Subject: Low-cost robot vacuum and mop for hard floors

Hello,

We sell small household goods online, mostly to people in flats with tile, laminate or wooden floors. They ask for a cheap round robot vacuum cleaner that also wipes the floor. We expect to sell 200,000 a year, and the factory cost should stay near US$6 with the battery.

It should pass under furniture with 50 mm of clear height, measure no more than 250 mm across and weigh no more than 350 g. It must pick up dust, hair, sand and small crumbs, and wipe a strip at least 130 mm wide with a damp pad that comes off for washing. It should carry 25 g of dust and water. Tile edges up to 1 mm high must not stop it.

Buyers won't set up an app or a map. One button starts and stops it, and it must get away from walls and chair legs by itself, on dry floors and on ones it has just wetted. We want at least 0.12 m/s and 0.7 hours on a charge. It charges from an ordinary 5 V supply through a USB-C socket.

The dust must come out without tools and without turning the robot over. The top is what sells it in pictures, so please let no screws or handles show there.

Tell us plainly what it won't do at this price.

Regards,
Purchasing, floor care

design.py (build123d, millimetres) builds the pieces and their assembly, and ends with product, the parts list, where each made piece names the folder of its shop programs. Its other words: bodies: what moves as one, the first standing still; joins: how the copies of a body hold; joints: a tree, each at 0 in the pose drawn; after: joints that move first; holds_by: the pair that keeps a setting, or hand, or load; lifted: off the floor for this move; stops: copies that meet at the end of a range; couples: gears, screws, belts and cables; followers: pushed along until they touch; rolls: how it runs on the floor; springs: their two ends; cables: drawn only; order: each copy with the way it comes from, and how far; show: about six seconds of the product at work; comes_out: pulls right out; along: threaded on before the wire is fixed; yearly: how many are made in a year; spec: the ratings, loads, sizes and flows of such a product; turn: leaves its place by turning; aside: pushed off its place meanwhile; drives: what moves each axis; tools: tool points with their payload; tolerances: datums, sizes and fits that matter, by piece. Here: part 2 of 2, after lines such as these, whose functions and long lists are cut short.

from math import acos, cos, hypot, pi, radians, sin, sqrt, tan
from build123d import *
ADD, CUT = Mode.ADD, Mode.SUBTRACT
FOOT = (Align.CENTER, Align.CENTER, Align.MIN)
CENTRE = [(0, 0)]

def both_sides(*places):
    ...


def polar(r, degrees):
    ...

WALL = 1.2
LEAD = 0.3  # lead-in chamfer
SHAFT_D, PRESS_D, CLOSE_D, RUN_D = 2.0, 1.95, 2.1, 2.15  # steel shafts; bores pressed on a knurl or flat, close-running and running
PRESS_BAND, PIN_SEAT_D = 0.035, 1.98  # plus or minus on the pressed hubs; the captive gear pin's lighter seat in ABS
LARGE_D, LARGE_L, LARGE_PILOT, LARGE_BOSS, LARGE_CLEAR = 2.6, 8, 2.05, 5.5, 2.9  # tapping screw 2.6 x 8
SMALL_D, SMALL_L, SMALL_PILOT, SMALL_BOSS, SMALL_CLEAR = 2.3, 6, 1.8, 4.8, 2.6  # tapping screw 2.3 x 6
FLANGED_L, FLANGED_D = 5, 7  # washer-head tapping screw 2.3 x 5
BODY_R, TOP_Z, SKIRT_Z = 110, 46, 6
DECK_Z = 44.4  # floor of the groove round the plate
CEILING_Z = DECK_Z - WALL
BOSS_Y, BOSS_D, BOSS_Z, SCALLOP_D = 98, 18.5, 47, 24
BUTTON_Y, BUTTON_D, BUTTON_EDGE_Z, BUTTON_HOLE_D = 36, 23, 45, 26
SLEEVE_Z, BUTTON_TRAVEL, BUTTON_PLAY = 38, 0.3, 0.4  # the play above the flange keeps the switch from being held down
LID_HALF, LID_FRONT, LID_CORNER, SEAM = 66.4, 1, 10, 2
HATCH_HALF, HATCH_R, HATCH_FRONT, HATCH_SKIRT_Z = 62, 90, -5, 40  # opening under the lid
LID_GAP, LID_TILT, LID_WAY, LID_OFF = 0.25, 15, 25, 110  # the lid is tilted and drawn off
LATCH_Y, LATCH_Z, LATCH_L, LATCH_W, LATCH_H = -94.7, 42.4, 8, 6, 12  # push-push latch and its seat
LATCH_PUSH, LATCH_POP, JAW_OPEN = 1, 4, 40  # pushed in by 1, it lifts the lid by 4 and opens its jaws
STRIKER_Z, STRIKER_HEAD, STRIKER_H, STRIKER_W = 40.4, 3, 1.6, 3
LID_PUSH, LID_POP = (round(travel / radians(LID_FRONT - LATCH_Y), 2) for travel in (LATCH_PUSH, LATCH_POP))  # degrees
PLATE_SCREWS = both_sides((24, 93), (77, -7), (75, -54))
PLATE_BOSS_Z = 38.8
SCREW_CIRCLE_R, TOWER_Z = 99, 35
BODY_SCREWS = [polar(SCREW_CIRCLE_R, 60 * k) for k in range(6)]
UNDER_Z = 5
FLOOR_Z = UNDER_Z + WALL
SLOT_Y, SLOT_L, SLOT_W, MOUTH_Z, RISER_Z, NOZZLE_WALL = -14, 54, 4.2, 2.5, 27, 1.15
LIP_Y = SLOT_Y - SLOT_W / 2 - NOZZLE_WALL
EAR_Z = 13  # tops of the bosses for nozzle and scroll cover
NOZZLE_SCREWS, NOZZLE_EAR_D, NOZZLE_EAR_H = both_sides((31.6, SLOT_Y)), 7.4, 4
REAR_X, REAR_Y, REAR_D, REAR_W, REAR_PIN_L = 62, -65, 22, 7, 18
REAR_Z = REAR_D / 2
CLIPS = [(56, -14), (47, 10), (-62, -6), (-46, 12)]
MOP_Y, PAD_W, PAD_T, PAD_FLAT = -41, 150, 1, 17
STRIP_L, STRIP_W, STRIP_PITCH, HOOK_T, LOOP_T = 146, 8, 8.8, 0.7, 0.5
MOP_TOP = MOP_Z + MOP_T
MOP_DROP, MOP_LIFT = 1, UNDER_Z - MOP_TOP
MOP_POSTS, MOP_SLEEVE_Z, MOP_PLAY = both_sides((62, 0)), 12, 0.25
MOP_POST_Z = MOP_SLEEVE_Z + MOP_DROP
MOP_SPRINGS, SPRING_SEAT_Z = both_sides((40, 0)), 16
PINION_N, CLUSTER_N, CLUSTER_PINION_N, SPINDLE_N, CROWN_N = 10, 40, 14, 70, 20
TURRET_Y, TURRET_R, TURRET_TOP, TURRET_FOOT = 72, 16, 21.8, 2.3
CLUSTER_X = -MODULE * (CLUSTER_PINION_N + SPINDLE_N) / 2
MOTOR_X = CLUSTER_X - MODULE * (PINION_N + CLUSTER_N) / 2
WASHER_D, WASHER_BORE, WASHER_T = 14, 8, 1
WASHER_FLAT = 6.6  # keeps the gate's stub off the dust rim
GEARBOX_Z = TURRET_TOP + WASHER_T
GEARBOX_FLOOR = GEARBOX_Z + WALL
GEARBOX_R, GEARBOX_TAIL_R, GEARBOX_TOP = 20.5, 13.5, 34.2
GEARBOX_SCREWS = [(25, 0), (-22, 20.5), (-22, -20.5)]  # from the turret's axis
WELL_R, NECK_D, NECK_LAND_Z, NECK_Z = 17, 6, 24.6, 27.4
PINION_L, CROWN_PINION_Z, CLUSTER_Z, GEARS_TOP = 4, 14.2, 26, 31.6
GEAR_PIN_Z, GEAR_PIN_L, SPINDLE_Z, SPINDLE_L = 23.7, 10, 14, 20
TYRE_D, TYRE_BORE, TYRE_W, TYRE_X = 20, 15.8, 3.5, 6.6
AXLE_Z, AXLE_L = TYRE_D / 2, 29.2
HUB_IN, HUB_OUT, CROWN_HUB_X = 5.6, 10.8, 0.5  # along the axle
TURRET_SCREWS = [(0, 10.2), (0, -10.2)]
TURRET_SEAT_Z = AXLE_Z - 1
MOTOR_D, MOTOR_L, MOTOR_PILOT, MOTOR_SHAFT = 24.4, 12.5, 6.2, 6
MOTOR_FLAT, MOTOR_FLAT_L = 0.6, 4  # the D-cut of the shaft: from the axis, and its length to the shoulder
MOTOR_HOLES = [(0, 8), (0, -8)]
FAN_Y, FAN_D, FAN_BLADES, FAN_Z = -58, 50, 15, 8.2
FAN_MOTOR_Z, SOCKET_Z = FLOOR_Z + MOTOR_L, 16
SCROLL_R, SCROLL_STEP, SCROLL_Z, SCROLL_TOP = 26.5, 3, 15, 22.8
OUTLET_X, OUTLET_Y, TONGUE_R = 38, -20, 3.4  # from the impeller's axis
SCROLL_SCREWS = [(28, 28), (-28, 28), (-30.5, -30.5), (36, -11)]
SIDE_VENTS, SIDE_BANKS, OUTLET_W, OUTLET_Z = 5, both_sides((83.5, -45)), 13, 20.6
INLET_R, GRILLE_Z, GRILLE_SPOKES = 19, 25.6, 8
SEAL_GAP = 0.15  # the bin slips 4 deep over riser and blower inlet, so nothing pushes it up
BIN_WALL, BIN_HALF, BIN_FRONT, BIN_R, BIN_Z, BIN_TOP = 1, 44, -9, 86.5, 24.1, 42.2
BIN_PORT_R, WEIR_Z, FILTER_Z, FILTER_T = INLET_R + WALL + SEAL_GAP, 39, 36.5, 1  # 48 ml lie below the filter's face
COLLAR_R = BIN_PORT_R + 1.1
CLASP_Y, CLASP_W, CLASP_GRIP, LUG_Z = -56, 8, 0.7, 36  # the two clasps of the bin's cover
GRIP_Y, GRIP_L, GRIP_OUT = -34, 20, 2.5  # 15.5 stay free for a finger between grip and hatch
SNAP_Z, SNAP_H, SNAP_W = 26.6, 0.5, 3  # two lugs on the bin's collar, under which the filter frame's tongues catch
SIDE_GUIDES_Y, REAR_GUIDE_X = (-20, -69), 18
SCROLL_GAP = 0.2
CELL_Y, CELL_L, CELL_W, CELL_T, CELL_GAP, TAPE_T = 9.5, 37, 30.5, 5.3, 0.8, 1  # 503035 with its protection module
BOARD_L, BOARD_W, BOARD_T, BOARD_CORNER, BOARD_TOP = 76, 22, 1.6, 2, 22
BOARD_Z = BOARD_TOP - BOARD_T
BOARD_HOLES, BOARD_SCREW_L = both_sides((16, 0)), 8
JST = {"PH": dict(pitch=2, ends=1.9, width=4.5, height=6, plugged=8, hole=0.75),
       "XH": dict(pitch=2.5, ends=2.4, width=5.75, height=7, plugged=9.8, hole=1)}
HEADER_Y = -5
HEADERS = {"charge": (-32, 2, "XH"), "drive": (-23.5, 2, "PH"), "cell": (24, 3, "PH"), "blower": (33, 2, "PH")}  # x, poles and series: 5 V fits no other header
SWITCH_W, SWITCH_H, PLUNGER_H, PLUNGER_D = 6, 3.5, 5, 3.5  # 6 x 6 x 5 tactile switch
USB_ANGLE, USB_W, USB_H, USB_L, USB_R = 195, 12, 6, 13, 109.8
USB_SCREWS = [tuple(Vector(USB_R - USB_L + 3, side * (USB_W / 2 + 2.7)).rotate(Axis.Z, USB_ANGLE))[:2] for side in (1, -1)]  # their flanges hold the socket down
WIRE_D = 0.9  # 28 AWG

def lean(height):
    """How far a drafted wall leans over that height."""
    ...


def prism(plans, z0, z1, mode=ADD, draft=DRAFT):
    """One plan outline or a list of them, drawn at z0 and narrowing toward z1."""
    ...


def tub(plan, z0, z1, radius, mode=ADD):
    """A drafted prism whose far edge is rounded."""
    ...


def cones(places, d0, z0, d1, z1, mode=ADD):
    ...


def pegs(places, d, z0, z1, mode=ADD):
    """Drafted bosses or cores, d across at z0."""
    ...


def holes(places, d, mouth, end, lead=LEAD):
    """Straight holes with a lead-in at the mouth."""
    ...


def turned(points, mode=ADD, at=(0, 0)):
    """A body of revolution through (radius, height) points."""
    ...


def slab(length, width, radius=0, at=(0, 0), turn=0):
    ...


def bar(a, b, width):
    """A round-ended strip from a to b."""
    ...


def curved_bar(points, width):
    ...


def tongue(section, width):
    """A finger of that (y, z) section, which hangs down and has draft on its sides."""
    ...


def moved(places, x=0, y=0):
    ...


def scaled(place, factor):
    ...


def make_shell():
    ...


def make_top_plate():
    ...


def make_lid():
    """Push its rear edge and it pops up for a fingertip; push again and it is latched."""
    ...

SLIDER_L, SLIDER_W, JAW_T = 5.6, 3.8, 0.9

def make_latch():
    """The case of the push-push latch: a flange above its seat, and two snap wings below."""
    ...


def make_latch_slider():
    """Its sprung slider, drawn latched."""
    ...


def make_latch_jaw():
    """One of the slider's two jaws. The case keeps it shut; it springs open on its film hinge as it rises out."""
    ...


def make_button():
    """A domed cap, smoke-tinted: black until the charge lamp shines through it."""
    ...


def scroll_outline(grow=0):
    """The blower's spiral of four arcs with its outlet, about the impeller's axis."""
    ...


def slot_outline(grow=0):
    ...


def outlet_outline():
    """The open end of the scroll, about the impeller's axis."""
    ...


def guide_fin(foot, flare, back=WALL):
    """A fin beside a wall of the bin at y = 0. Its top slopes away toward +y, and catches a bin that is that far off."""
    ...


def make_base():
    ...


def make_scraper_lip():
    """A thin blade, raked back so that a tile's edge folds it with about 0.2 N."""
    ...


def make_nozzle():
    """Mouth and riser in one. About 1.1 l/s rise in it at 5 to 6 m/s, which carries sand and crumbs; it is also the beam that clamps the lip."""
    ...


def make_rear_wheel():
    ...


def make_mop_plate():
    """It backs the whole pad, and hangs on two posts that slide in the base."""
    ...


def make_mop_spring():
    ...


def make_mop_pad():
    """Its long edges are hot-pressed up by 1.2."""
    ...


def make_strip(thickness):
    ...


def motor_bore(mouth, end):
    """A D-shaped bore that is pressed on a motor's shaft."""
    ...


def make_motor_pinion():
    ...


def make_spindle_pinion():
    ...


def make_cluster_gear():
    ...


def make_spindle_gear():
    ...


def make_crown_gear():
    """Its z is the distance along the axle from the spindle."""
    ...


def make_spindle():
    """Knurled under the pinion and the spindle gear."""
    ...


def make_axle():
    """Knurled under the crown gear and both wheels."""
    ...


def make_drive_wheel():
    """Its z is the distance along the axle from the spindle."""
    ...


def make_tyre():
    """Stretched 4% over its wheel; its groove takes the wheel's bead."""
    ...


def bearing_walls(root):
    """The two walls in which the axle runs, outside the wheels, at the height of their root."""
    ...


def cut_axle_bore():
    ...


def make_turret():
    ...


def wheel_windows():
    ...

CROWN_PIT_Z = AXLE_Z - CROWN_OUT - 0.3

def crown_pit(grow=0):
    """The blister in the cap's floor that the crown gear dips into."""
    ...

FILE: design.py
def make_turret_cap():
    floor, r = TURRET_FOOT + WALL, TURRET_R - lean(AXLE_Z - TURRET_FOOT)
    with BuildPart() as cap:
        turned([(0, TURRET_FOOT), (r, TURRET_FOOT, 2), (TURRET_R, AXLE_Z), (TURRET_R - WALL, AXLE_Z), (r - WALL, floor, 0.8), (0, floor)])
        prism(bearing_walls(floor), floor, AXLE_Z)
        cut_axle_bore()
        prism(crown_pit(1), floor, CROWN_PIT_Z - 1, draft=0)
        prism(crown_pit(), floor, CROWN_PIT_Z, CUT, draft=0)
        prism(wheel_windows(), CROWN_PIT_Z - 1, floor, CUT, draft=0)
        pegs(TURRET_SCREWS, 7.2, floor, AXLE_Z)
        pegs(TURRET_SCREWS, 5, TURRET_FOOT, TURRET_SEAT_Z - WALL, CUT)
        holes(TURRET_SCREWS, SMALL_BOSS + 0.2, AXLE_Z, TURRET_SEAT_Z, lead=0)
        holes(TURRET_SCREWS, SMALL_CLEAR, TURRET_SEAT_Z, TURRET_SEAT_Z - WALL, lead=0)
    return cap.part


def make_thrust_washer():
    """It lies in grease inside the turret's dust rim and carries the robot's front, 1.3 N. Its 1.2 N mm of friction holds the turret
    straight against the mop's drag; slipping tyres swing it with 2 N mm on a wet floor and 4 on a dry one."""
    with BuildPart() as washer:
        Cylinder(WASHER_D / 2, WASHER_T, align=FOOT)
        Hole(WASHER_BORE / 2)
        prism(slab(WASHER_D, 2, at=(0, WASHER_FLAT + 1)), 0, WASHER_T, CUT, draft=0)
    return washer.part


def gearbox_outline(grow=0):
    big, small = GEARBOX_R + grow, GEARBOX_TAIL_R + grow
    c = (small - big) / -MOTOR_X
    s = sqrt(1 - c * c)
    with BuildSketch() as plan:
        with BuildLine():
            head = ThreePointArc((big * c, -big * s), (big, 0), (big * c, big * s))
            tail = ThreePointArc((MOTOR_X + small * c, small * s), (MOTOR_X - small, 0), (MOTOR_X + small * c, -small * s))
            Line(head @ 1, tail @ 0)
            Line(tail @ 1, head @ 0)
        make_face()
    return plan.sketch


def ear_outlines(places, roots, width):
    with BuildSketch() as plan:
        for place, root in zip(places, roots):
            add(bar(place, root, width))
    return plan.sketch


GEARBOX_EAR_ROOTS = [(GEARBOX_R - 3, 0), *[(x, y / 2) for x, y in GEARBOX_SCREWS[1:]]]
MOTOR_SCREWS, MOTOR_SEAT_Z = moved(MOTOR_HOLES, x=MOTOR_X), GEARBOX_Z + 1  # M2 x 3 engages 2, with locking varnish


def make_gearbox_plate():
    pin = [(CLUSTER_X, 0)]
    with BuildPart() as plate:
        prism(gearbox_outline() + ear_outlines(GEARBOX_SCREWS, GEARBOX_EAR_ROOTS, 7), GEARBOX_Z, GEARBOX_FLOOR, draft=0)
        prism(gearbox_outline(-WALL - 0.15) - gearbox_outline(-2 * WALL), GEARBOX_FLOOR, GEARBOX_FLOOR + 1, draft=0)  # locates the cover
        r = WELL_R + WALL - 0.1
        turned([(r, GEARBOX_Z), (r, GEARBOX_Z - 1.2), (r + LEAD, GEARBOX_Z - 1.5), (r + WALL, GEARBOX_Z - 1.5), (r + WALL + 0.1, GEARBOX_Z)])  # fits over the well
        pegs(CENTRE, NECK_D + 2.9, GEARBOX_FLOOR, NECK_Z)
        holes(CENTRE, NECK_D + 0.2, GEARBOX_Z, NECK_Z)
        pegs(CENTRE, NECK_D + 0.7, NECK_Z, NECK_LAND_Z, CUT)  # the neck bears only at its foot, far from the spindle's bearing in the cover
        pegs(pin, 4.8, GEARBOX_FLOOR, CLUSTER_Z - 0.1)
        holes(pin, PIN_SEAT_D, CLUSTER_Z - 0.1, GEAR_PIN_Z)
        holes([(MOTOR_X, 0)], MOTOR_PILOT + 0.1, GEARBOX_Z, GEARBOX_FLOOR)
        holes(MOTOR_SCREWS, 2.3, GEARBOX_Z, GEARBOX_FLOOR, lead=0)
        holes(MOTOR_SCREWS, 4.4, GEARBOX_FLOOR, MOTOR_SEAT_Z, lead=0)
        holes(GEARBOX_SCREWS, LARGE_CLEAR, GEARBOX_Z, GEARBOX_FLOOR, lead=0)
    return plate.part


def make_gearbox_cover():
    shafts, roof = [(0, 0), (CLUSTER_X, 0)], GEARBOX_TOP - WALL
    with BuildPart() as cover:
        tub(gearbox_outline(), GEARBOX_FLOOR, GEARBOX_TOP, 1.8)
        prism(ear_outlines(GEARBOX_SCREWS, GEARBOX_EAR_ROOTS, 7), GEARBOX_FLOOR, GEARBOX_FLOOR + WALL, draft=0)
        tub(gearbox_outline(-WALL), GEARBOX_FLOOR, roof, 0.6, CUT)
        pegs(shafts, 4.6, roof, GEARS_TOP + 0.2)
        pegs(shafts, 4.6, GEARBOX_TOP, GEARBOX_TOP + 1.1)
        pegs([(MOTOR_X - 1.8, 0)], 1.4, roof, GEARBOX_Z + MOTOR_SHAFT + 0.5)  # keeps the pinion on its shaft
        holes(shafts, CLOSE_D, GEARS_TOP + 0.2, SPINDLE_Z + SPINDLE_L + 0.3)
        holes(GEARBOX_SCREWS, LARGE_CLEAR, GEARBOX_FLOOR, GEARBOX_FLOOR + WALL, lead=0)
    return cover.part


# ======== Blower, about the impeller's axis
def make_impeller():
    """Backward-curved blades; it turns anticlockwise seen from above."""
    r, top, disc_z = FAN_D / 2, FAN_MOTOR_Z + MOTOR_SHAFT, FAN_Z + 1
    cup = MOTOR_D / 2 + 2.4
    with BuildPart() as blade:
        prism(curved_bar([polar(18, 0), polar(21.5, -8), polar(r - 0.8, -20)], WALL), disc_z, SCROLL_TOP - WALL - 1)
    with BuildPart() as impeller:
        turned([(0, FAN_MOTOR_Z + 2), (3.8, FAN_MOTOR_Z + 2), (cup - 0.3, FAN_MOTOR_Z + 0.8, 1.5), (cup, FAN_Z), (r, FAN_Z), (r, disc_z), (cup + 1, disc_z),
                (cup + 0.7, FAN_MOTOR_Z + 1.7, 2.5), (2.4, FAN_MOTOR_Z + 3.2), (2.2, top), (0, top)])
        with PolarLocations(0, FAN_BLADES):
            add(blade.part)
        motor_bore(FAN_MOTOR_Z + 2, top)
    return impeller.part


def grille_outline():
    with BuildSketch() as plan:
        Circle(INLET_R + 0.5)
        for outer in (INLET_R - 0.1, 10.4):
            Circle(outer, mode=CUT)
            Circle(11.6 if outer > 12 else 4.6)
        spoke = curved_bar([polar(3.8, 0), polar(11, 35), polar(INLET_R + 0.3, 60)], WALL)
        with PolarLocations(0, GRILLE_SPOKES):
            add(spoke)
    return plan.sketch


def make_scroll_cover():
    inner, roof, fin = WALL + SCROLL_GAP, SCROLL_TOP - WALL, guide_fin(SCROLL_TOP, HATCH_R - BIN_R)
    with BuildPart() as cover:
        tub(scroll_outline(inner + WALL), EAR_Z, SCROLL_TOP, 1.8)
        prism(ear_outlines(SCROLL_SCREWS, [scaled(p, 0.7) for p in SCROLL_SCREWS], 6), EAR_Z, EAR_Z + WALL, draft=0)
        tub(scroll_outline(inner), EAR_Z, roof, 0.6, CUT)
        prism(outlet_outline(), EAR_Z, OUTLET_Z, CUT)  # the air leaves sideways into the housing, and spreads to the floor vents
        pegs(CENTRE, 2 * (INLET_R + WALL), SCROLL_TOP, GRILLE_Z + WALL)
        chamfer(cover.edges().group_by(Axis.Z)[-1], 0.5)
        pegs(CENTRE, 2 * INLET_R, roof, GRILLE_Z + WALL, CUT)
        prism(grille_outline(), GRILLE_Z, GRILLE_Z + WALL, draft=0)
        pegs(CENTRE, 3, GRILLE_Z, FAN_MOTOR_Z + MOTOR_SHAFT + 0.6)  # keeps impeller and motor from working up
        with Locations(*[Pos(x, y) * Rot(0, 0, 180) for x, y in both_sides((REAR_GUIDE_X, -sqrt(BIN_R ** 2 - REAR_GUIDE_X ** 2) - FAN_Y))]):
            add(fin)
        prism(slab(1.1, 5, at=(SCROLL_R + SCROLL_STEP / 2 + inner + WALL / 2, 0)), EAR_Z, FLOOR_Z + WIRE_D + 0.4)  # shuts the lead's slot
        holes(SCROLL_SCREWS, SMALL_CLEAR, EAR_Z, EAR_Z + WALL, lead=0)
    return cover.part


# ======== Bin
def bin_outline(grow=0):
    with BuildSketch() as plan:
        Circle(BIN_R + grow)
        with Locations((0, BIN_FRONT + grow)):
            Rectangle(2 * (BIN_HALF + grow), BODY_R, align=(Align.CENTER, Align.MAX), mode=Mode.INTERSECT)
        fillet(plan.vertices(), 8 + grow)
    return plan.sketch


BIN_SEAT = 2.5  # how deep the cover sits
KEY_H = 1.5
CHIMNEY = NOZZLE_WALL - lean(SCROLL_TOP - EAR_Z) + SEAL_GAP  # the socket for the riser, at its mouth
CHIMNEY_Z, FRAME_BORE_R = RISER_Z + 0.2, COLLAR_R + SNAP_H + 0.1


def frame_key(grow=0, at=(0, 0)):
    """The lug at the foot of the collar that keeps the filter frame from turning."""
    return slab(WALL + 2 * grow, 2.8 + 2 * grow, at=(at[0], at[1] + COLLAR_R + 0.8))


def lug_windows():
    """The lugs' undersides are moulded through these; the frame's tongues stand over them."""
    return [slab(1.2, SNAP_W, at=p) for p in both_sides((COLLAR_R + 0.4, FAN_Y))]


def make_bin():
    floor, port, band = BIN_Z + BIN_WALL, [(0, FAN_Y)], BIN_TOP - BIN_SEAT
    lug = [(COLLAR_R - 0.3, SNAP_Z), (COLLAR_R + SNAP_H, SNAP_Z), (COLLAR_R + SNAP_H, SNAP_Z + 0.5), (COLLAR_R - 0.3, SNAP_Z + 2.4)]
    with BuildPart() as tray:
        prism(bin_outline(), BIN_TOP, band, draft=0)
        prism(bin_outline(), band, BIN_Z)
        prism([slab(2 * GRIP_OUT + 1, GRIP_L, 2, at=p) for p in both_sides((BIN_HALF - 0.5, GRIP_Y))], BIN_TOP, BIN_TOP - WALL, draft=0)  # finger grips
        prism([slab(2, CLASP_W - 2, at=p) for p in both_sides((BIN_HALF, CLASP_Y))], BIN_TOP, LUG_Z)  # lugs for the clasps
        prism(bin_outline(-BIN_WALL), BIN_TOP, band, CUT, draft=0)
        prism(bin_outline(-BIN_WALL), band, floor, CUT)
        # The chimney slips over the riser; its weir keeps the dust from falling back
        prism(slot_outline(CHIMNEY + BIN_WALL), BIN_Z, SCROLL_TOP)
        prism(slot_outline(CHIMNEY + BIN_WALL), floor, CHIMNEY_Z + BIN_WALL)
        prism(slot_outline(BIN_WALL - 0.2), CHIMNEY_Z + BIN_WALL, WEIR_Z)
        prism(slot_outline(CHIMNEY), SCROLL_TOP, CHIMNEY_Z, CUT)
        prism(slot_outline(CHIMNEY + 0.5), SCROLL_TOP, SCROLL_TOP + 0.7, CUT, draft=38)
        prism(slot_outline(-0.15), WEIR_Z, CHIMNEY_Z, CUT)
        # Outlet collar: it slips over the blower's inlet and stands on the scroll cover. Two lugs hold the filter frame, a spider the filter
        pegs(port, 2 * COLLAR_R, floor, FILTER_Z)
        pegs(port, 2 * COLLAR_R + 0.5, BIN_Z, SCROLL_TOP)
        with Locations(*[Pos(0, FAN_Y) * Rot(0, 0, turn) for turn in (90, -90)]):
            add(tongue(lug, SNAP_W - 0.2))
        prism(lug_windows(), SCROLL_TOP, SNAP_Z, CUT)
        prism(frame_key(at=port[0]), floor, floor + KEY_H)
        pegs(port, 2 * BIN_PORT_R, SCROLL_TOP, FILTER_Z, CUT)
        holes(port, 2 * BIN_PORT_R - 0.2, SCROLL_TOP, SCROLL_TOP + 0.6, lead=0.6)
        for turn in (0, 60, 120):
            prism(slab(2 * BIN_PORT_R + 0.6, WALL, at=port[0], turn=turn), FILTER_Z - WALL, FILTER_Z, draft=0)
    return tray.part


def clasp_parts():
    """A clasp of the cover, which its thumb tab rocks open, and the window through which its barb is moulded; both face +y."""
    top, corner = BIN_TOP + BIN_WALL, BIN_HALF + 1 - lean(BIN_TOP - LUG_Z)
    barb, face, crest = corner - CLASP_GRIP, corner + 0.5, LUG_Z - 0.15
    ledge = [(barb, crest), (face, crest), (face + 0.1, top)]
    arm = [*ledge, (face + 1.2, top), (face + 1, crest - 2.5), (face, crest - 2.5), (barb, crest - 0.4)]
    return tongue(arm, CLASP_W), tongue([*ledge, (barb - 0.1, top)], CLASP_W)


CLASP_PLACES = [Pos(0, CLASP_Y) * Rot(0, 0, turn) for turn in (90, -90)]


def make_bin_cover():
    plug, (clasp, window) = -BIN_WALL - LID_GAP, clasp_parts()
    with BuildPart() as cover:
        prism(bin_outline(), BIN_TOP, BIN_TOP + BIN_WALL, draft=0)
        prism([slab(10, CLASP_W + 8, 2, at=p) for p in both_sides((BIN_HALF + 1, CLASP_Y))], BIN_TOP, BIN_TOP + BIN_WALL, draft=0)  # thumb tabs
        prism(bin_outline(plug), BIN_TOP, BIN_TOP - BIN_SEAT + 0.2, draft=0)
        chamfer(cover.edges().group_by(Axis.Z)[0], LEAD)
        prism(bin_outline(plug - BIN_WALL), BIN_TOP - BIN_SEAT + 0.2, BIN_TOP, CUT)
        with Locations(*CLASP_PLACES):
            add(window, mode=CUT)
            add(clasp)
    return cover.part


FILTER_D = 2 * FRAME_BORE_R - 0.4


def make_filter():
    with BuildPart() as sheet:
        Cylinder(FILTER_D / 2, FILTER_T, align=FOOT)
    return sheet.part


FRAME_R, FRAME_Z, FRAME_SEAT_Z = FRAME_BORE_R + 1.15, BIN_Z + BIN_WALL, FILTER_Z + FILTER_T - 0.15


def frame_slits():
    return [slab(2 * FRAME_R + 1, 1.3, at=(0, side * (SNAP_W + 1.3) / 2)) - slab(2 * FRAME_BORE_R - 2, 2 * SNAP_W) for side in (1, -1)]


def make_filter_frame():
    """Two tongues snap 0.45 under the collar's lugs, so that it pinches the filter's edge. It pulls off by its tab with about 15 N."""
    r, seat, barb = FRAME_BORE_R, FRAME_SEAT_Z, COLLAR_R + 0.05
    top = seat + BIN_WALL
    with BuildPart() as barbs:
        turned([(r + 0.5, FRAME_Z), (r + 0.5, SNAP_Z + 0.6), (barb, SNAP_Z - 0.45), (barb, SNAP_Z - 0.75), (r, FRAME_Z)])
        prism(slab(2 * FRAME_R, SNAP_W), FRAME_Z, top, Mode.INTERSECT)
    with BuildPart() as frame:
        turned([(r + LEAD, FRAME_Z), (FRAME_R, FRAME_Z), (FRAME_R - 0.18, top), (r - 2, top), (r - 2, seat), (r - 0.15, seat), (r, FRAME_Z + 0.8)])
        add(barbs.part)
        prism(frame_slits(), FRAME_Z, FRAME_Z + 5.25, CUT)  # longer tongues would hold too weakly
        prism([slab(2 * r - 2, 1.5, turn=turn) for turn in (0, 90)], seat, top, draft=0)
        prism(slab(WALL, 16), top, BIN_TOP - 0.2)
        prism(frame_key(0.1), FRAME_Z, FRAME_Z + KEY_H + 0.3, CUT)
    return frame.part


# ======== Board and bought parts
def header_pins(name):
    x, poles, series = HEADERS[name]
    return [(x + JST[series]["pitch"] * (k - (poles - 1) / 2), HEADER_Y) for k in range(poles)]


def make_board():
    with BuildPart() as board:
        prism(slab(BOARD_L, BOARD_W, BOARD_CORNER), 0, BOARD_T, draft=0)
        holes(BOARD_HOLES, 2.7, 0, BOARD_T, lead=0)
        for name, (_, _, series) in HEADERS.items():
            holes(header_pins(name), JST[series]["hole"], 0, BOARD_T, lead=0)
    return board.part


def header_outline(name, inset=0):
    _, poles, series = HEADERS[name]
    size = JST[series]
    return slab(size["pitch"] * poles + size["ends"] - 2 * inset, size["width"] - 2 * inset, at=(0, -0.55))


def plug_outline(name):
    return header_outline(name, 0.5) + slab(1, 1.2, at=(0, JST[HEADERS[name][2]]["width"] / 2 - 1.15))


def make_header(name):
    """JST top-entry header with its keyway."""
    _, poles, series = HEADERS[name]
    size = JST[series]
    with BuildPart() as header:
        prism(header_outline(name), 0, size["height"], draft=0)
        prism(plug_outline(name), size["height"], 1.5, CUT, draft=0)
        with GridLocations(size["pitch"], 0, poles, 1):
            Cylinder(size["hole"] / 2 - 0.055, 3.4, align=(Align.CENTER, Align.CENTER, Align.MAX))
    return header.part


def make_plug(name):
    size = JST[HEADERS[name][2]]
    with BuildPart() as plug:
        prism(plug_outline(name), 1.5, size["plugged"] - 1, draft=0)
        prism(header_outline(name, 0.47) & slab(BOARD_L, 2, at=(0, -0.55)), 2.5, size["height"], draft=0)  # friction ribs
        prism(header_outline(name, 0.05), size["plugged"] - 1, size["plugged"], draft=0)
    return plug.part


def make_switch():
    with BuildPart() as switch:
        Box(SWITCH_W, SWITCH_W, SWITCH_H, align=FOOT)
        with GridLocations(7.6, 4.5, 2, 2):
            Box(1.8, 0.7, 0.3, align=FOOT)
        holes(CENTRE, PLUNGER_D + 0.1, SWITCH_H, 1.5 - BUTTON_TRAVEL, lead=0)
    return switch.part


def make_plunger():
    with BuildPart() as plunger:
        cones(CENTRE, PLUNGER_D, 1.5, PLUNGER_D, PLUNGER_H)
    return plunger.part


def make_charge_socket():
    """Its mouth is a USB Type-C receptacle, 8.34 x 2.56, and faces +x."""
    with BuildPart() as socket:
        prism(slab(USB_L, USB_W, at=(-USB_L / 2, 0)), 0, USB_H, draft=0)
        prism(slab(1.2, USB_W + 3, at=(-3.8, 0)), 0, USB_H, draft=0)
        with BuildSketch(Plane.YZ):
            with Locations((0, USB_H / 2)):
                SlotOverall(8.34, 2.56)
        extrude(amount=-6.2, mode=CUT)
        prism(slab(4.5, 6.7, at=(-3.95, 0)), USB_H / 2 - 0.35, USB_H / 2 + 0.35, draft=0)
    return socket.part


def make_cell():
    with BuildPart() as cell:
        Box(CELL_L, CELL_W, CELL_T, align=FOOT)
        fillet(cell.edges().filter_by(Axis.X), 1.5)
    return cell.part


TAPE_L, TAPE_W = CELL_L - 7, CELL_W - 7


def make_cell_tape():
    with BuildPart() as tape:
        prism(slab(TAPE_L, TAPE_W, 2), 0, TAPE_T, draft=0)
    return tape.part


def make_motor():
    """The can, with its front face at z = 0 and its leads toward -y."""
    r = MOTOR_D / 2
    with BuildPart() as motor:
        turned([(0, -MOTOR_L), (r, -MOTOR_L, 0.3), (r, 0, 0.8), (MOTOR_PILOT / 2, 0), (MOTOR_PILOT / 2, 1.2, 0.3), (0, 1.2)])
        prism(slab(4, 2, at=(0, -r)), -MOTOR_L, -MOTOR_L + 1.4, draft=0)
        holes(CENTRE, SHAFT_D + 0.06, 1.2, -MOTOR_L + 1, lead=0)
        holes(MOTOR_HOLES, 2, 0, -3, lead=0)
    return motor.part


def make_rotor():
    r = SHAFT_D / 2
    with BuildPart() as rotor:
        turned([(0, -MOTOR_L + 1.1), (r, -MOTOR_L + 1.1), (r, MOTOR_SHAFT - 0.2), (r - 0.2, MOTOR_SHAFT), (0, MOTOR_SHAFT)])
        prism(slab(SHAFT_D, 1, at=(0, MOTOR_FLAT + 0.5)), MOTOR_SHAFT, MOTOR_SHAFT - MOTOR_FLAT_L, CUT, draft=0)
    return rotor.part


def make_pin(length):
    r = SHAFT_D / 2
    with BuildPart() as pin:
        turned([(0, 0), (r - 0.2, 0), (r, 0.2), (r, length - 0.2), (r - 0.2, length), (0, length)])
    return pin.part


def make_screw(d, length, head_d, head_h, point):
    """A pan head with a cross recess; the shank points to -z."""
    tip = 0.1 * d if point > 1 else 0.375 * d
    with BuildPart() as screw:
        turned([(0, -length), (tip, -length), (d / 2, point - length), (d / 2, 0), (head_d / 2, 0), (head_d / 2, 0.58 * head_h), (head_d / 3, head_h), (0, head_h)])
        for turn in (0, 90):
            prism(slab(0.5 * head_d, 0.5, turn=turn), head_h, 0.4 * head_h, CUT, draft=0)
    return screw.part


def make_flanged_screw():
    with BuildPart() as screw:
        add(make_screw(SMALL_D, FLANGED_L, 4.4, 1.91, 1.84))
        cones(CENTRE, FLANGED_D, 0, FLANGED_D, 0.6)
    return screw.part


# ======== Leads: each wire runs from its plug to its part
def plug_top(name):
    return BOARD_TOP + JST[HEADERS[name][2]]["plugged"]


def lead(name, way, colours):
    """Side-by-side wires from a plug along (point, direction, spread) stations."""
    wires, pins = [], header_pins(name)
    for k, ((x, y), colour) in enumerate(zip(pins, colours)):
        off = (k - (len(pins) - 1) / 2) * (WIRE_D + 0.1)
        through = [["frame", [x, BUTTON_Y + y, plug_top(name)], [0, 0, 1]]]
        through += [["frame", [p + off * s for p, s in zip(point, spread)], list(direction)] for point, direction, spread in way]
        wires.append({"d": WIRE_D, "finish": f"{colour} plastic", "through": through})
    return wires


def over_the_edge(name):
    """The arch from a plug backward over the board's edge."""
    x, y, z = HEADERS[name][0], BUTTON_Y + HEADER_Y, plug_top(name)
    return [((x, y - 4.5, z + 4.5), (0, -1, 0), (1.5, 0, 0)), ((x, y - 9, z), (0, 0, -1), (1, 0, 0))]


ALONG_X, REARWARD = (1, 0, 0), (0, -1, 0)
WIRE_Z = FLOOR_Z + WIRE_D / 2 + 0.15
usb_in = polar(1, USB_ANGLE)
drive_x = HEADERS["drive"][0]
LEADS = [
    *lead("cell", [*over_the_edge("cell"), ((28, CELL_Y + 8, 17), (0.4, -1, -1), (1, 0.3, 0)), ((25, CELL_Y, 10.5), (-1, -0.3, -0.3), (0.3, -1, 0)),
                   ((CELL_L / 2, CELL_Y, FLOOR_Z + TAPE_T + CELL_T / 2), (-1, 0, 0), (0, -1, 0))], ("red", "black", "yellow")),
    *lead("blower", [*over_the_edge("blower"), ((42, 19, 14), (0.7, -0.6, -1), ALONG_X), *[((x, y, WIRE_Z + 1.2), REARWARD, ALONG_X) for x, y in CLIPS[1::-1]],
                     ((55, -26, WIRE_Z + 1), (-0.2, -1, 0), ALONG_X), ((48, -49, WIRE_Z + 1), (-0.3, -1, 0), ALONG_X), ((37, FAN_Y, WIRE_Z), (-1, 0, 0), (0, -0.8, 0)),
                     ((MOTOR_D / 2 + 1, FAN_Y, WIRE_Z), (-1, 0, 0), (0, -0.8, 0))], ("red", "white")),
    *lead("charge", [*over_the_edge("charge"), ((-41, 20.5, 15), (-0.8, -0.4, -1), ALONG_X), *[((x, y, WIRE_Z + 1.2), REARWARD, ALONG_X) for x, y in CLIPS[:1:-1]],
                     ((-74, -19, WIRE_Z + 2), (-1, -0.4, 0), (0.3, -1, 0)),
                     ((*polar(USB_R - USB_L, USB_ANGLE), FLOOR_Z + USB_H / 2), (*usb_in, 0), (0.3, -1, 0))], ("red", "black")),
    *lead("drive", [((drive_x - 2, BUTTON_Y, 34.5), (-0.5, 1, 0), (1.3, 0.5, 0)), ((MOTOR_X + 1, 47, 28), (-0.3, 0.6, -1), ALONG_X), ((MOTOR_X, 50.5, 17), (0, 0.1, -1), ALONG_X),
                    ((MOTOR_X, TURRET_Y - MOTOR_D / 2 - 1, GEARBOX_Z - MOTOR_L + 0.7), (0, 1, 0), ALONG_X)], ("red", "white")),
]

if __name__ == "__main__":
    at_turret, at_fan, at_mop = Pos(0, TURRET_Y), Pos(0, FAN_Y), Pos(0, MOP_Y)
    on_axle = Pos(0, TURRET_Y, AXLE_Z)
    right, left, flip = Rot(0, 90, 0), Rot(0, -90, 0), Rot(180, 0, 0)
    drive_motor, blower_motor = Pos(MOTOR_X, TURRET_Y, GEARBOX_Z), Pos(0, FAN_Y, FAN_MOTOR_Z) * Rot(0, 0, 90)
    on_board = {name: Pos(x, BUTTON_Y + HEADER_Y, BOARD_TOP) for name, (x, _, _) in HEADERS.items()}
    rear = both_sides((REAR_X, REAR_Y))
    strips = [(0, MOP_Y + side * STRIP_PITCH / 2) for side in (1, -1)]
    tyre, rear_wheel, spring, flanged = make_tyre(), make_rear_wheel(), make_mop_spring(), make_flanged_screw()
    motor, rotor, wheel_pin, header, plug = make_motor(), make_rotor(), make_pin(REAR_PIN_L), make_header("drive"), make_plug("drive")
    large, small = make_screw(LARGE_D, LARGE_L, 4.9, 2.16, 2.08), make_screw(SMALL_D, SMALL_L, 4.4, 1.91, 1.84)
    motor_screw, board_screw = make_screw(2, 3, 4, 1.6, 0.24), make_screw(SMALL_D, BOARD_SCREW_L, 4.4, 1.91, 1.84)
    drive_wheel, jaw, hook_strip, loop_strip = make_drive_wheel(), make_latch_jaw(), make_strip(HOOK_T), make_strip(LOOP_T)
    assembly = Compound(children=[
        Location() * make_base(),  # Base-1
        Location() * make_shell(),  # Shell-1
        Location() * make_top_plate(),  # Top plate-1
        Location() * make_lid(),  # Lid-1
        Location() * make_latch(),  # Latch-1
        Location() * make_latch_slider(),  # Latch slider-1
        *[Pos(0, LATCH_Y) * Rot(0, 0, turn) * jaw for turn in (0, 180)],  # Latch jaw
        Pos(0, BUTTON_Y) * make_button(),  # Button-1
        at_turret * make_gearbox_plate(),  # Gearbox plate-1
        at_turret * make_gearbox_cover(),  # Gearbox cover-1
        drive_motor * motor,  # Drive motor-1
        drive_motor * rotor,  # Drive rotor-1
        drive_motor * Pos(0, 0, MOTOR_SHAFT - PINION_L) * make_motor_pinion(),  # Motor pinion-1
        Pos(0, TURRET_Y, CROWN_PINION_Z) * make_spindle_pinion(),  # Spindle pinion-1
        Pos(CLUSTER_X, TURRET_Y, GEAR_PIN_Z) * make_pin(GEAR_PIN_L),  # Gear pin-1
        Pos(CLUSTER_X, TURRET_Y) * make_cluster_gear(),  # Cluster gear-1
        at_turret * make_spindle_gear(),  # Spindle gear-1
        Pos(0, TURRET_Y, SPINDLE_Z) * make_spindle(),  # Spindle-1
        at_turret * make_turret(),  # Turret-1
        at_turret * make_turret_cap(),  # Turret cap-1
        Pos(0, TURRET_Y, TURRET_TOP) * make_thrust_washer(),  # Thrust washer-1
        on_axle * right * Pos(0, 0, -AXLE_L / 2) * make_axle(),  # Axle-1
        on_axle * right * make_crown_gear(),  # Crown gear-1
        *[on_axle * side * drive_wheel for side in (right, left)],  # Drive wheel
        *[on_axle * side * Pos(0, 0, TYRE_X) * tyre for side in (right, left)],  # Tyre
        *[Pos(x, y, REAR_Z) * right * rear_wheel for x, y in rear],  # Rear wheel
        *[Pos(x - REAR_PIN_L / 2, y, REAR_Z) * right * wheel_pin for x, y in rear],  # Wheel pin
        Pos(0, LIP_Y) * make_scraper_lip(),  # Scraper lip-1
        Location() * make_nozzle(),  # Nozzle-1
        blower_motor * motor,  # Blower motor-1
        blower_motor * rotor,  # Blower rotor-1
        at_fan * Rot(0, 0, 90) * make_impeller(),  # Impeller-1
        at_fan * make_scroll_cover(),  # Scroll cover-1
        Location() * make_bin(),  # Bin-1
        Location() * make_bin_cover(),  # Bin cover-1
        Pos(0, FAN_Y, FILTER_Z) * make_filter(),  # Filter-1
        at_fan * make_filter_frame(),  # Filter frame-1
        Pos(0, CELL_Y, FLOOR_Z) * make_cell_tape(),  # Cell tape-1
        Pos(0, CELL_Y, FLOOR_Z + TAPE_T) * make_cell(),  # Cell-1
        Pos(0, BUTTON_Y, BOARD_Z) * make_board(),  # Board-1
        Pos(0, BUTTON_Y, BOARD_TOP) * make_switch(),  # Switch-1
        Pos(0, BUTTON_Y, BOARD_TOP) * make_plunger(),  # Switch plunger-1
        *[on_board[name] * header for name in ("drive", "blower")],  # Header
        *[on_board[name] * plug for name in ("drive", "blower")],  # Plug
        on_board["cell"] * make_header("cell"),  # Cell header-1
        on_board["cell"] * make_plug("cell"),  # Cell plug-1

        on_board["charge"] * make_header("charge"),  # Charge header-1
        on_board["charge"] * make_plug("charge"),  # Charge plug-1
        Rot(0, 0, USB_ANGLE) * Pos(USB_R, 0, FLOOR_Z) * make_charge_socket(),  # Charge socket-1
        at_mop * make_mop_plate(),  # Mop plate-1
        *[at_mop * Pos(x, y, MOP_TOP) * spring for x, y in MOP_SPRINGS],  # Mop spring
        *[Pos(x, y, PAD_T + LOOP_T) * hook_strip for x, y in strips],  # Hook strip
        *[Pos(x, y, PAD_T) * loop_strip for x, y in strips],  # Loop strip
        at_mop * make_mop_pad(),  # Mop pad-1
        *[at_mop * Pos(x, y, MOP_POST_Z) * flanged for x, y in MOP_POSTS],  # Mop screw
        *[Pos(x, y, FLOOR_Z + USB_H) * flanged for x, y in USB_SCREWS],  # Socket screw
        *[Pos(x, y, TOWER_Z - WALL) * flip * large for x, y in BODY_SCREWS],  # Body screw
        *[at_turret * Pos(x, y, GEARBOX_FLOOR + WALL) * large for x, y in GEARBOX_SCREWS],  # Gearbox screw
        *[at_turret * Pos(x, y, MOTOR_SEAT_Z) * motor_screw for x, y in MOTOR_SCREWS],  # Motor screw
        *[at_turret * Pos(x, y, TURRET_SEAT_Z - WALL) * flip * small for x, y in TURRET_SCREWS],  # Turret screw
        *[Pos(x, y, PLATE_BOSS_Z - WALL) * flip * small for x, y in PLATE_SCREWS],  # Plate screw
        *[at_fan * Pos(x, y, EAR_Z + WALL) * small for x, y in SCROLL_SCREWS],  # Scroll screw
        *[Pos(x, y, EAR_Z + WALL) * small for x, y in NOZZLE_SCREWS],  # Clamp screw
        *[Pos(x, BUTTON_Y + y, BOARD_TOP) * board_screw for x, y in BOARD_HOLES],  # Board screw
    ])


def made(folder, material, finish):
    return {"folder": folder, "material": material, "finish": finish}


def copies(name, count):
    return [f"{name}-{k + 1}" for k in range(count)]


def put(names, way, travel):
    return {"put": [names] if isinstance(names, str) else names, "from": way, "travel": travel}


def first(name):
    return {"put": [name]}


ABOVE, BELOW, RIGHT, LEFT = [0, 0, 1], [0, 0, -1], [1, 0, 0], [-1, 0, 0]
BLACK, GRAPHITE, WHITE = "#121214 plastic", "#232429 plastic", "white plastic"
DRIVE_MOTOR = "flat DC motor RF-300, 3.7 V 0.2 A, 6000 rpm, 0.35 mN m, stall 0.8 A, D-cut shaft, with leads"
BLOWER_MOTOR = "flat DC motor RF-300, 3.7 V 0.3 A, 7000 rpm, 0.6 mN m, stall 1.1 A, D-cut shaft, with leads"
SWITCH = "tactile switch 6 x 6 x 5, 2.5 N, 12 V 50 mA, with return dome"
FASTENER = f"thin hook-and-loop fastener {STRIP_L} x {STRIP_W}, the hook side self-adhesive"
LATCH = f"push-push latch {LATCH_L} x {LATCH_W}, snap-in, with spring: 3 N to push, {LATCH_PUSH} mm overtravel, {LATCH_POP} mm lift, holds 20 N"
FLANGED_SCREW = {"bought": f"washer-head tapping screw {SMALL_D} x {FLANGED_L}, flange {FLANGED_D}, cross recess", "finish": "zinc steel", "material": "steel", "grams": 0.4,
                 "threads": [{"male": True, "d": SMALL_D, "pitch": -1, "from": [0, 0, 0], "to": [0, 0, -FLANGED_L]}]}
JAWS = [("right jaw", "Latch jaw-1", 1), ("left jaw", "Latch jaw-2", -1)]
PLUGS = ["Cell plug-1", "Charge plug-1", *copies("Plug", 2)]
SOCKETS = ["Cell header-1", "Charge header-1", *copies("Header", 2)]
LARGE_SCREW, SMALL_SCREW = {"bought": f"TAPPING {LARGE_D}x{LARGE_L}"}, {"bought": f"TAPPING {SMALL_D}x{SMALL_L}"}
MOTOR_THREADS = [{"male": False, "d": 2, "pitch": 0.4, "from": [x, y, 0], "to": [x, y, -3]} for x, y in MOTOR_HOLES]
HUBS = {"Motor pinion": PINION_L / 2, "Spindle pinion": PINION_L / 2, "Spindle gear": GEARS_TOP - 2, "Crown gear": HUB_IN - 2, "Drive wheel": HUB_OUT - 2,
        "Impeller": FAN_MOTOR_Z + MOTOR_SHAFT - 2}  # a height within each pressed bore
STAGE_1, STAGE_2, STAGE_3 = CLUSTER_N / PINION_N, SPINDLE_N / CLUSTER_PINION_N, CROWN_N / PINION_N


def hinge(name, on, moves, at, axis):
    return {"name": name, "type": "hinge", "on": on, "moves": moves, "at": at, "axis": axis}


product = {
    "name": "Slim round robot vacuum cleaner and mop",
    "yearly": 200000,
    "pieces": {
        "Base": made("base", "ABS", BLACK),
        "Shell": made("shell", "ABS", BLACK),
        "Top plate": made("top_plate", "ABS", GRAPHITE),
        "Lid": made("lid", "ABS", GRAPHITE),
        "Button": made("button", "PC", BLACK),
        "Gearbox plate": made("gearbox_plate", "ABS", BLACK),
        "Gearbox cover": made("gearbox_cover", "PA6", BLACK),
        "Motor pinion": made("motor_pinion", "acetal (POM)", WHITE),
        "Spindle pinion": made("spindle_pinion", "acetal (POM)", WHITE),
        "Cluster gear": made("cluster_gear", "PA6", "#e8e2cf plastic"),
        "Spindle gear": made("spindle_gear", "acetal (POM)", WHITE),
        "Crown gear": made("crown_gear", "PA6", "#e8e2cf plastic"),
        "Spindle": made("spindle", "stainless steel 304", "stainless steel"),
        "Axle": made("axle", "stainless steel 304", "stainless steel"),
        "Turret": made("turret", "acetal (POM)", BLACK),
        "Turret cap": made("turret_cap", "acetal (POM)", BLACK),
        "Thrust washer": made("thrust_washer", "PA6", WHITE),
        "Drive wheel": made("drive_wheel", "PA6", BLACK),
        "Tyre": made("tyre", "rubber NR", "dark grey rubber"),
        "Rear wheel": made("rear_wheel", "ABS", BLACK),
        "Scraper lip": made("scraper_lip", "TPE", WHITE),
        "Nozzle": made("nozzle", "ABS", BLACK),
        "Impeller": made("impeller", "PP", "#d8dce0 plastic"),
        "Scroll cover": made("scroll_cover", "ABS", BLACK),
        "Bin": made("bin", "PP", "#3a3c40 plastic"),
        "Bin cover": made("bin_cover", "PP", "#3a3c40 plastic"),
        "Filter": made("filter", "felt", "white felt"),  # an open polyester nonwoven
        "Filter frame": made("filter_frame", "PP", "#3a3c40 plastic"),
        "Cell tape": made("cell_tape", "foam", "white foam"),
        "Mop plate": made("mop_plate", "ABS", BLACK),
        "Mop spring": made("mop_spring", "stainless steel 304", "stainless steel"),
        "Mop pad": made("mop_pad", "felt", "white felt"),  # a fine-fibre polyester nonwoven
        "Board": made("board", "FR4", "green"),
        "Drive motor": {"bought": DRIVE_MOTOR, "finish": "zinc steel", "material": "steel", "grams": 20, "threads": MOTOR_THREADS},
        "Drive rotor": {"bought": DRIVE_MOTOR, "finish": "steel", "material": "steel", "grams": 0.4},
        "Blower motor": {"bought": BLOWER_MOTOR, "finish": "zinc steel", "material": "steel", "grams": 20, "threads": MOTOR_THREADS},
        "Blower rotor": {"bought": BLOWER_MOTOR, "finish": "steel", "material": "steel", "grams": 0.4},
        "Cell": {"bought": "lithium polymer cell 503035, 3.7 V 500 mAh, toy grade 5C, with protection module and 10k thermistor", "finish": "aluminium", "grams": 10.5},
        "Switch": {"bought": SWITCH, "finish": "black plastic", "grams": 0.2},
        "Switch plunger": {"bought": SWITCH, "finish": "black plastic", "grams": 0.05},
        "Header": {"bought": "JST B2B-PH-K connector header, 2 A", "finish": WHITE, "grams": 0.15},
        "Plug": {"bought": "JST PHR-2 connector plug, 2 A", "finish": WHITE, "grams": 0.1},
        "Cell header": {"bought": "JST B3B-PH-K connector header, 2 A", "finish": WHITE, "grams": 0.2},
        "Cell plug": {"bought": "JST PHR-3 connector plug, 2 A", "finish": WHITE, "grams": 0.15},
        "Charge header": {"bought": "JST B2B-XH-A connector header, 3 A", "finish": WHITE, "grams": 0.25},
        "Charge plug": {"bought": "JST XHP-2 connector plug, 3 A", "finish": WHITE, "grams": 0.15},
        "Latch": {"bought": LATCH, "finish": "black plastic", "material": "acetal (POM)", "grams": 0.5},
        "Latch slider": {"bought": LATCH, "finish": "black plastic", "material": "PP", "grams": 0.2},
        "Latch jaw": {"bought": LATCH, "finish": "black plastic", "material": "PP", "grams": 0.02},
        "Charge socket": {"bought": "USB-C charging socket, flanged, 5 V 2 A, with CC resistors and two leads", "finish": "black plastic", "grams": 1.5},
        "Hook strip": {"bought": FASTENER, "finish": "black fabric", "material": "fabric", "grams": 0.4},
        "Loop strip": {"bought": FASTENER, "finish": "white fabric", "material": "fabric", "grams": 0.3},
        "Gear pin": {"bought": f"ISO2338 2x{GEAR_PIN_L}"},
        "Wheel pin": {"bought": f"ISO2338 2x{REAR_PIN_L}"},
        "Motor screw": {"bought": "ISO7045 M2x3"},
        "Body screw": LARGE_SCREW, "Gearbox screw": LARGE_SCREW,
        "Turret screw": SMALL_SCREW, "Plate screw": SMALL_SCREW, "Scroll screw": SMALL_SCREW, "Clamp screw": SMALL_SCREW,
        "Mop screw": FLANGED_SCREW, "Socket screw": FLANGED_SCREW,
        "Board screw": {"bought": f"TAPPING {SMALL_D}x{BOARD_SCREW_L}"},
    },
    "bodies": {
        "frame": ["Base-1"],
        "turret": ["Turret-1", "Turret cap-1", "Thrust washer-1", *copies("Turret screw", 2)],
        "axle": ["Axle-1", "Crown gear-1", *copies("Drive wheel", 2), *copies("Tyre", 2)],
        "spindle": ["Spindle-1", "Spindle pinion-1", "Spindle gear-1"],
        "cluster": ["Cluster gear-1"],
        "drive rotor": ["Drive rotor-1", "Motor pinion-1"],
        "impeller": ["Blower rotor-1", "Impeller-1"],
        "right roller": ["Rear wheel-1"],
        "left roller": ["Rear wheel-2"],
        "mop": ["Mop plate-1", "Mop pad-1", *copies("Hook strip", 2), *copies("Loop strip", 2), *copies("Mop screw", 2)],
        "lid": ["Lid-1"],
        "latch": ["Latch slider-1"],
        **{name: [copy] for name, copy, _ in JAWS},
        "bin": ["Bin-1", "Bin cover-1", "Filter-1", "Filter frame-1"],
        "button": ["Button-1"],
        "plunger": ["Switch plunger-1"],
    },
    "joins": [  # tyres are stretched on, plugs hold by their friction ribs, and the glue is that of self-adhesive tapes
        ["Motor pinion-1", "Drive rotor-1", "press"], ["Spindle pinion-1", "Spindle-1", "press"], ["Spindle gear-1", "Spindle-1", "press"],
        ["Crown gear-1", "Axle-1", "press"], *[[wheel, "Axle-1", "press"] for wheel in copies("Drive wheel", 2)], ["Gear pin-1", "Gearbox plate-1", "press"],
        ["Tyre-1", "Drive wheel-1", "press"], ["Tyre-2", "Drive wheel-2", "press"],
        ["Impeller-1", "Blower rotor-1", "press"], ["Blower motor-1", "Base-1", "press"],
        ["Wheel pin-1", "Base-1", "snap"], ["Wheel pin-2", "Base-1", "snap"],
        ["Bin cover-1", "Bin-1", "snap"], ["Filter frame-1", "Bin-1", "snap"], ["Latch-1", "Shell-1", "snap"],
        ["Cell tape-1", "Base-1", "glue"], ["Cell-1", "Cell tape-1", "glue"],
        *[[strip, "Mop plate-1", "glue"] for strip in copies("Hook strip", 2)],
        *[["Mop pad-1", strip, "sew"] for strip in copies("Loop strip", 2)],
        *[[part, "Board-1", "solder"] for part in ["Switch-1", *SOCKETS]],
        *[[plug, header, "press"] for plug, header in zip(PLUGS, SOCKETS)],
    ],
    "joints": [
        # The turret is a differential. It swivels on the spindle, so its heading is spindle + swivel: nil while it runs straight.
        hinge("spindle", "frame", "spindle", [0, TURRET_Y, GEARBOX_TOP - 1], ABOVE),
        hinge("swivel", "spindle", "turret", [0, TURRET_Y, GEARBOX_Z], ABOVE),
        hinge("drive wheel", "turret", "axle", [0, TURRET_Y, AXLE_Z], LEFT),
        hinge("cluster", "frame", "cluster", [CLUSTER_X, TURRET_Y, CLUSTER_Z + 2], ABOVE),
        hinge("drive rotor", "frame", "drive rotor", [MOTOR_X, TURRET_Y, GEARBOX_Z], ABOVE),
        hinge("blower", "frame", "impeller", [0, FAN_Y, FAN_MOTOR_Z], ABOVE),
        hinge("right wheel", "frame", "right roller", [REAR_X, REAR_Y, REAR_Z], LEFT),
        hinge("left wheel", "frame", "left roller", [-REAR_X, REAR_Y, REAR_Z], LEFT),
        # The floor holds the mop up against its springs; it drops to its screws when the robot is lifted.
        {"name": "mop", "type": "slide", "on": "frame", "moves": "mop", "at": [0, MOP_Y, MOP_SLEEVE_Z], "axis": ABOVE, "range": [-MOP_DROP, MOP_LIFT],
         "holds_by": "load", "lifted": True},
        # Shut, the lid is held by its tabs and the latch. A push frees it; the hand then tilts it and draws it off, so it has no stop that could break.
        {"name": "lid", "type": "turn-slide", "on": "frame", "moves": "lid", "at": [0, LID_FRONT, DECK_Z], "axis": [0, *polar(1, 180 - LID_WAY)], "about": LEFT,
         "range": {"turn": [-LID_PUSH, LID_TILT], "slide": [0, LID_OFF]}, "comes_out": True, "after": {"lid.turn": LID_TILT}, "holds_by": "hand"},
        {"name": "latch", "type": "slide", "on": "frame", "moves": "latch", "at": [0, LATCH_Y, LATCH_Z], "axis": ABOVE, "range": [-LATCH_PUSH, LATCH_POP]},
        *[{**hinge(name, "latch", name, [side * SLIDER_L / 2, LATCH_Y, STRIKER_Z], [0, side, 0]), "range": [0, JAW_OPEN]} for name, _, side in JAWS],
        {"name": "bin", "type": "slide", "on": "frame", "moves": "bin", "at": [0, FAN_Y, BIN_Z], "axis": ABOVE, "range": [0, 45], "comes_out": True,
         "after": {"lid.turn": LID_TILT, "lid.slide": LID_OFF}, "holds_by": "hand"},  # in use, its weight and the suction seat it
        {"name": "button", "type": "slide", "on": "frame", "moves": "button", "at": [0, BUTTON_Y, CEILING_Z], "axis": BELOW, "range": [-BUTTON_PLAY, BUTTON_TRAVEL],
         "holds_by": ["Switch plunger-1", "Switch-1"]},
        {"name": "switch", "type": "slide", "on": "frame", "moves": "plunger", "at": [0, BUTTON_Y, BOARD_TOP + SWITCH_H], "axis": BELOW, "range": [0, BUTTON_TRAVEL]},
    ],
    "springs": [{"copy": name, "from": ["frame", [x, MOP_Y, SPRING_SEAT_Z]], "to": ["mop", [x, MOP_Y, MOP_TOP]]} for name, (x, _) in zip(copies("Mop spring", 2), MOP_SPRINGS)],
    "stops": [
        {"joint": "mop", "at": -MOP_DROP, "between": ["Mop screw-1", "Base-1"]},
        {"joint": "mop", "at": MOP_LIFT, "between": ["Mop plate-1", "Base-1"]},
        {"joint": "lid.turn", "at": -LID_PUSH, "between": ["Lid-1", "Latch slider-1"]},  # the slider bottoms in its case
        {"joint": "lid.slide", "at": 0, "between": ["Lid-1", "Shell-1"]},
        {"joint": "bin", "at": 0, "between": ["Bin-1", "Scroll cover-1"]},
        {"joint": "button", "at": -BUTTON_PLAY, "between": ["Button-1", "Top plate-1"]},
        {"joint": "button", "at": BUTTON_TRAVEL, "between": ["Button-1", "Switch plunger-1"]},  # the plunger bottoms in its switch
    ],
    "followers": [{"joint": "switch", "between": ["Switch plunger-1", "Button-1"], "toward": -1},
                  {"joint": "latch", "between": ["Latch slider-1", "Lid-1"], "toward": 1},
                  *[{"joint": name, "between": [copy, "Latch-1"], "toward": 1} for name, copy, _ in JAWS]],
    "couples": [
        {"follows": "swivel", "drive": "drive wheel", "ratio": -STAGE_3, "between": ["Spindle pinion-1", "Crown gear-1"]},
        {"follows": "cluster", "drive": "spindle", "ratio": -STAGE_2, "between": ["Cluster gear-1", "Spindle gear-1"]},
        {"follows": "drive rotor", "drive": "cluster", "ratio": -STAGE_1, "between": ["Motor pinion-1", "Cluster gear-1"]},
    ],
    # One motor turns the spindle through 20:1, and the spindle the solid axle through 2:1: 8 mN m and 0.16 m/s, against 0.2 N of drag with a damp pad.
    # At a wall the pull rises until the tyres slip, and the spindle carries the turret round until the robot is free.
    "drives": [
        {"joint": "spindle", "by": ["Drive motor-1", "Drive rotor-1"], "rated": 0.0045, "peak": 0.016, "speed": 1800},
        {"joint": "blower", "by": ["Blower motor-1", "Blower rotor-1"], "rated": 0.0006, "peak": 0.002, "speed": 42000},
    ],
    "tools": [{"on": "Bin-1", "at": [0, SLOT_Y, BIN_Z], "payload_kg": 0.025}],
    "rolls": {"along": [0, 1, 0], "driven_by": "drive wheel",
              "wheels": [["drive wheel", "Tyre-1", "Tyre-2"], ["right wheel", "Rear wheel-1"], ["left wheel", "Rear wheel-2"]]},
    # Rails: VBUS, 5 V 0.3 A from the USB-C socket by the charge lead (J1) to the charger U1.
    #        VBAT, 3.7 V from the cell by the cell lead (BT1, with the thermistor) through fuse F1: 0.5 A running, under 0.9 A in the soft start.
    # Drive motor: MOSFET Q1 (5.7 A) by the drive lead (J2). Blower motor: MOSFET Q2 by the blower lead (J3). Plugs and wires bear 2 A, both stall currents.
    # Controller U2 reads the button's switch SW1 and gates Q1 and Q2. It cuts both at a second press, on the charger, under 3.1 V,
    # and after 1 s over 0.8 A in shunt R13 (either motor jammed: 1.1 or 1.3 A). No brakes, encoders or other sensors.
    "cables": LEADS,
    "order": [
        {"group": "axle", "steps": [
            first("Axle-1"), put("Crown gear-1", RIGHT, 20), put("Drive wheel-1", RIGHT, 15), put("Tyre-1", RIGHT, 15),
            put("Drive wheel-2", LEFT, 15), put("Tyre-2", LEFT, 15)]},
        {"group": "spindle", "steps": [first("Spindle-1"), put("Spindle pinion-1", BELOW, 10)]},
        {"group": "turret", "steps": [first("Turret-1"), put("@spindle", BELOW, 30), put("Thrust washer-1", ABOVE, 20)]},
        {"group": "gearbox", "steps": [
            first("Gearbox plate-1"), put(["Drive motor-1", "Drive rotor-1"], BELOW, 15), put(copies("Motor screw", 2), ABOVE, 10),
            put("Motor pinion-1", ABOVE, 10), put("Gear pin-1", ABOVE, 10), put("@turret", BELOW, 30), put("Cluster gear-1", ABOVE, 15),
            put("Spindle gear-1", ABOVE, 15),  # the turret is still open, and the spindle's foot stands on the press's anvil
            put("@axle", BELOW, 20), put("Turret cap-1", BELOW, 15), put(copies("Turret screw", 2), BELOW, 20)]},
        {"group": "mop", "steps": [first("Mop plate-1"), put(copies("Mop spring", 2), ABOVE, 10)]},
        {"group": "pad", "steps": [first("Mop pad-1"), put(["Hook strip-1", "Loop strip-1"], ABOVE, 10), put(["Hook strip-2", "Loop strip-2"], ABOVE, 10)]},
        {"group": "right roller", "steps": [first("Rear wheel-1"), put("Wheel pin-1", RIGHT, 20)]},
        {"group": "left roller", "steps": [first("Rear wheel-2"), put("Wheel pin-2", LEFT, 20)]},
        {"group": "board", "steps": [
            first("Board-1"), put(["Switch-1", "Switch plunger-1"], ABOVE, 10), put(SOCKETS, ABOVE, 10)]},
        {"group": "top", "steps": [
            first("Shell-1"), put("Button-1", ABOVE, 20), put(["Latch-1", "Latch slider-1", *copies("Latch jaw", 2)], ABOVE, 20),
            {**put("Lid-1", ABOVE, 20), "aside": {copy: [side * STRIKER_HEAD / 3, 0, 0] for _, copy, side in JAWS}},  # the jaws stand open until the lid pushes the slider home
            put("Top plate-1", ABOVE, 20), put(copies("Plate screw", 6), BELOW, 40)]},
        {"group": "bin", "steps": [first("Bin-1"), put("Filter-1", ABOVE, 15), put("Filter frame-1", ABOVE, 15), put("Bin cover-1", ABOVE, 10)]},
        first("Base-1"),
        put("@gearbox", ABOVE, 40), put("Gearbox cover-1", ABOVE, 20), put(copies("Gearbox screw", 3), ABOVE, 25),
        put("@right roller", BELOW, 25), put("@left roller", BELOW, 25),
        put("@mop", BELOW, 25), put(copies("Mop screw", 2), ABOVE, 35),
        {"put": ["Scraper lip-1"], "path": [[0, 2, 0], [0, 0, 40]]}, put("Nozzle-1", ABOVE, 40), put(copies("Clamp screw", 2), ABOVE, 30),
        put(["Blower motor-1", "Blower rotor-1"], ABOVE, 35), put("Impeller-1", ABOVE, 35), put("Scroll cover-1", ABOVE, 35),
        put(copies("Scroll screw", 4), ABOVE, 30),
        put("Cell tape-1", ABOVE, 35), put("Cell-1", ABOVE, 35), put("Charge socket-1", ABOVE, 35), put(copies("Socket screw", 2), ABOVE, 35),
        put("@board", ABOVE, 25), put(copies("Board screw", 2), ABOVE, 25), put(PLUGS[1:], ABOVE, 20), put("Cell plug-1", ABOVE, 20),
        put("@bin", ABOVE, 25), put("@top", ABOVE, 45), put(copies("Body screw", 6), BELOW, 45),
        put("@pad", BELOW, 10),
    ],
    "show": [
        {"move": {"button": BUTTON_TRAVEL}, "seconds": 0.3},
        {"move": {"button": 0}, "seconds": 0.2},
        {"move": {"drive wheel": 2160, "spindle": 2160 * STAGE_3, "blower": 5400}, "seconds": 2.4, "steady": True},
        {"move": {"spindle": 2160 * STAGE_3 + 180, "blower": 6480}, "seconds": 0.5, "steady": True},  # blocked, the motor swings the turret
        {"move": {"button": BUTTON_TRAVEL}, "seconds": 0.2},
        {"move": {"button": 0}, "seconds": 0.2},
        {"move": {"lid.turn": -LID_PUSH}, "seconds": 0.2},
        {"move": {"lid.turn": LID_POP}, "seconds": 0.2},
        {"move": {"lid.turn": LID_TILT}, "seconds": 0.4},
        {"move": {"lid.slide": LID_OFF}, "seconds": 0.7},
        {"move": {"bin": 45}, "seconds": 0.7},
        {"move": {"bin": 0}, "seconds": 0.5},
    ],
    "tolerances": {name: {"features": [{"at": [0, -PRESS_D / 2, z], "size": [-PRESS_BAND, PRESS_BAND]}]} for name, z in HUBS.items()},
    "spec": {
        "size": [2 * BODY_R, 2 * BODY_R, BOSS_Z], "grams": 315, "volts": 3.7, "watts": 1.9, "run_hours": 0.7,
        "flows": [{"of": "air", "in": [0, SLOT_Y, UNDER_Z + 1], "out": [OUTLET_X - 2.5, FAN_Y + OUTLET_Y - 9, UNDER_Z + 0.6]}],
    },
}
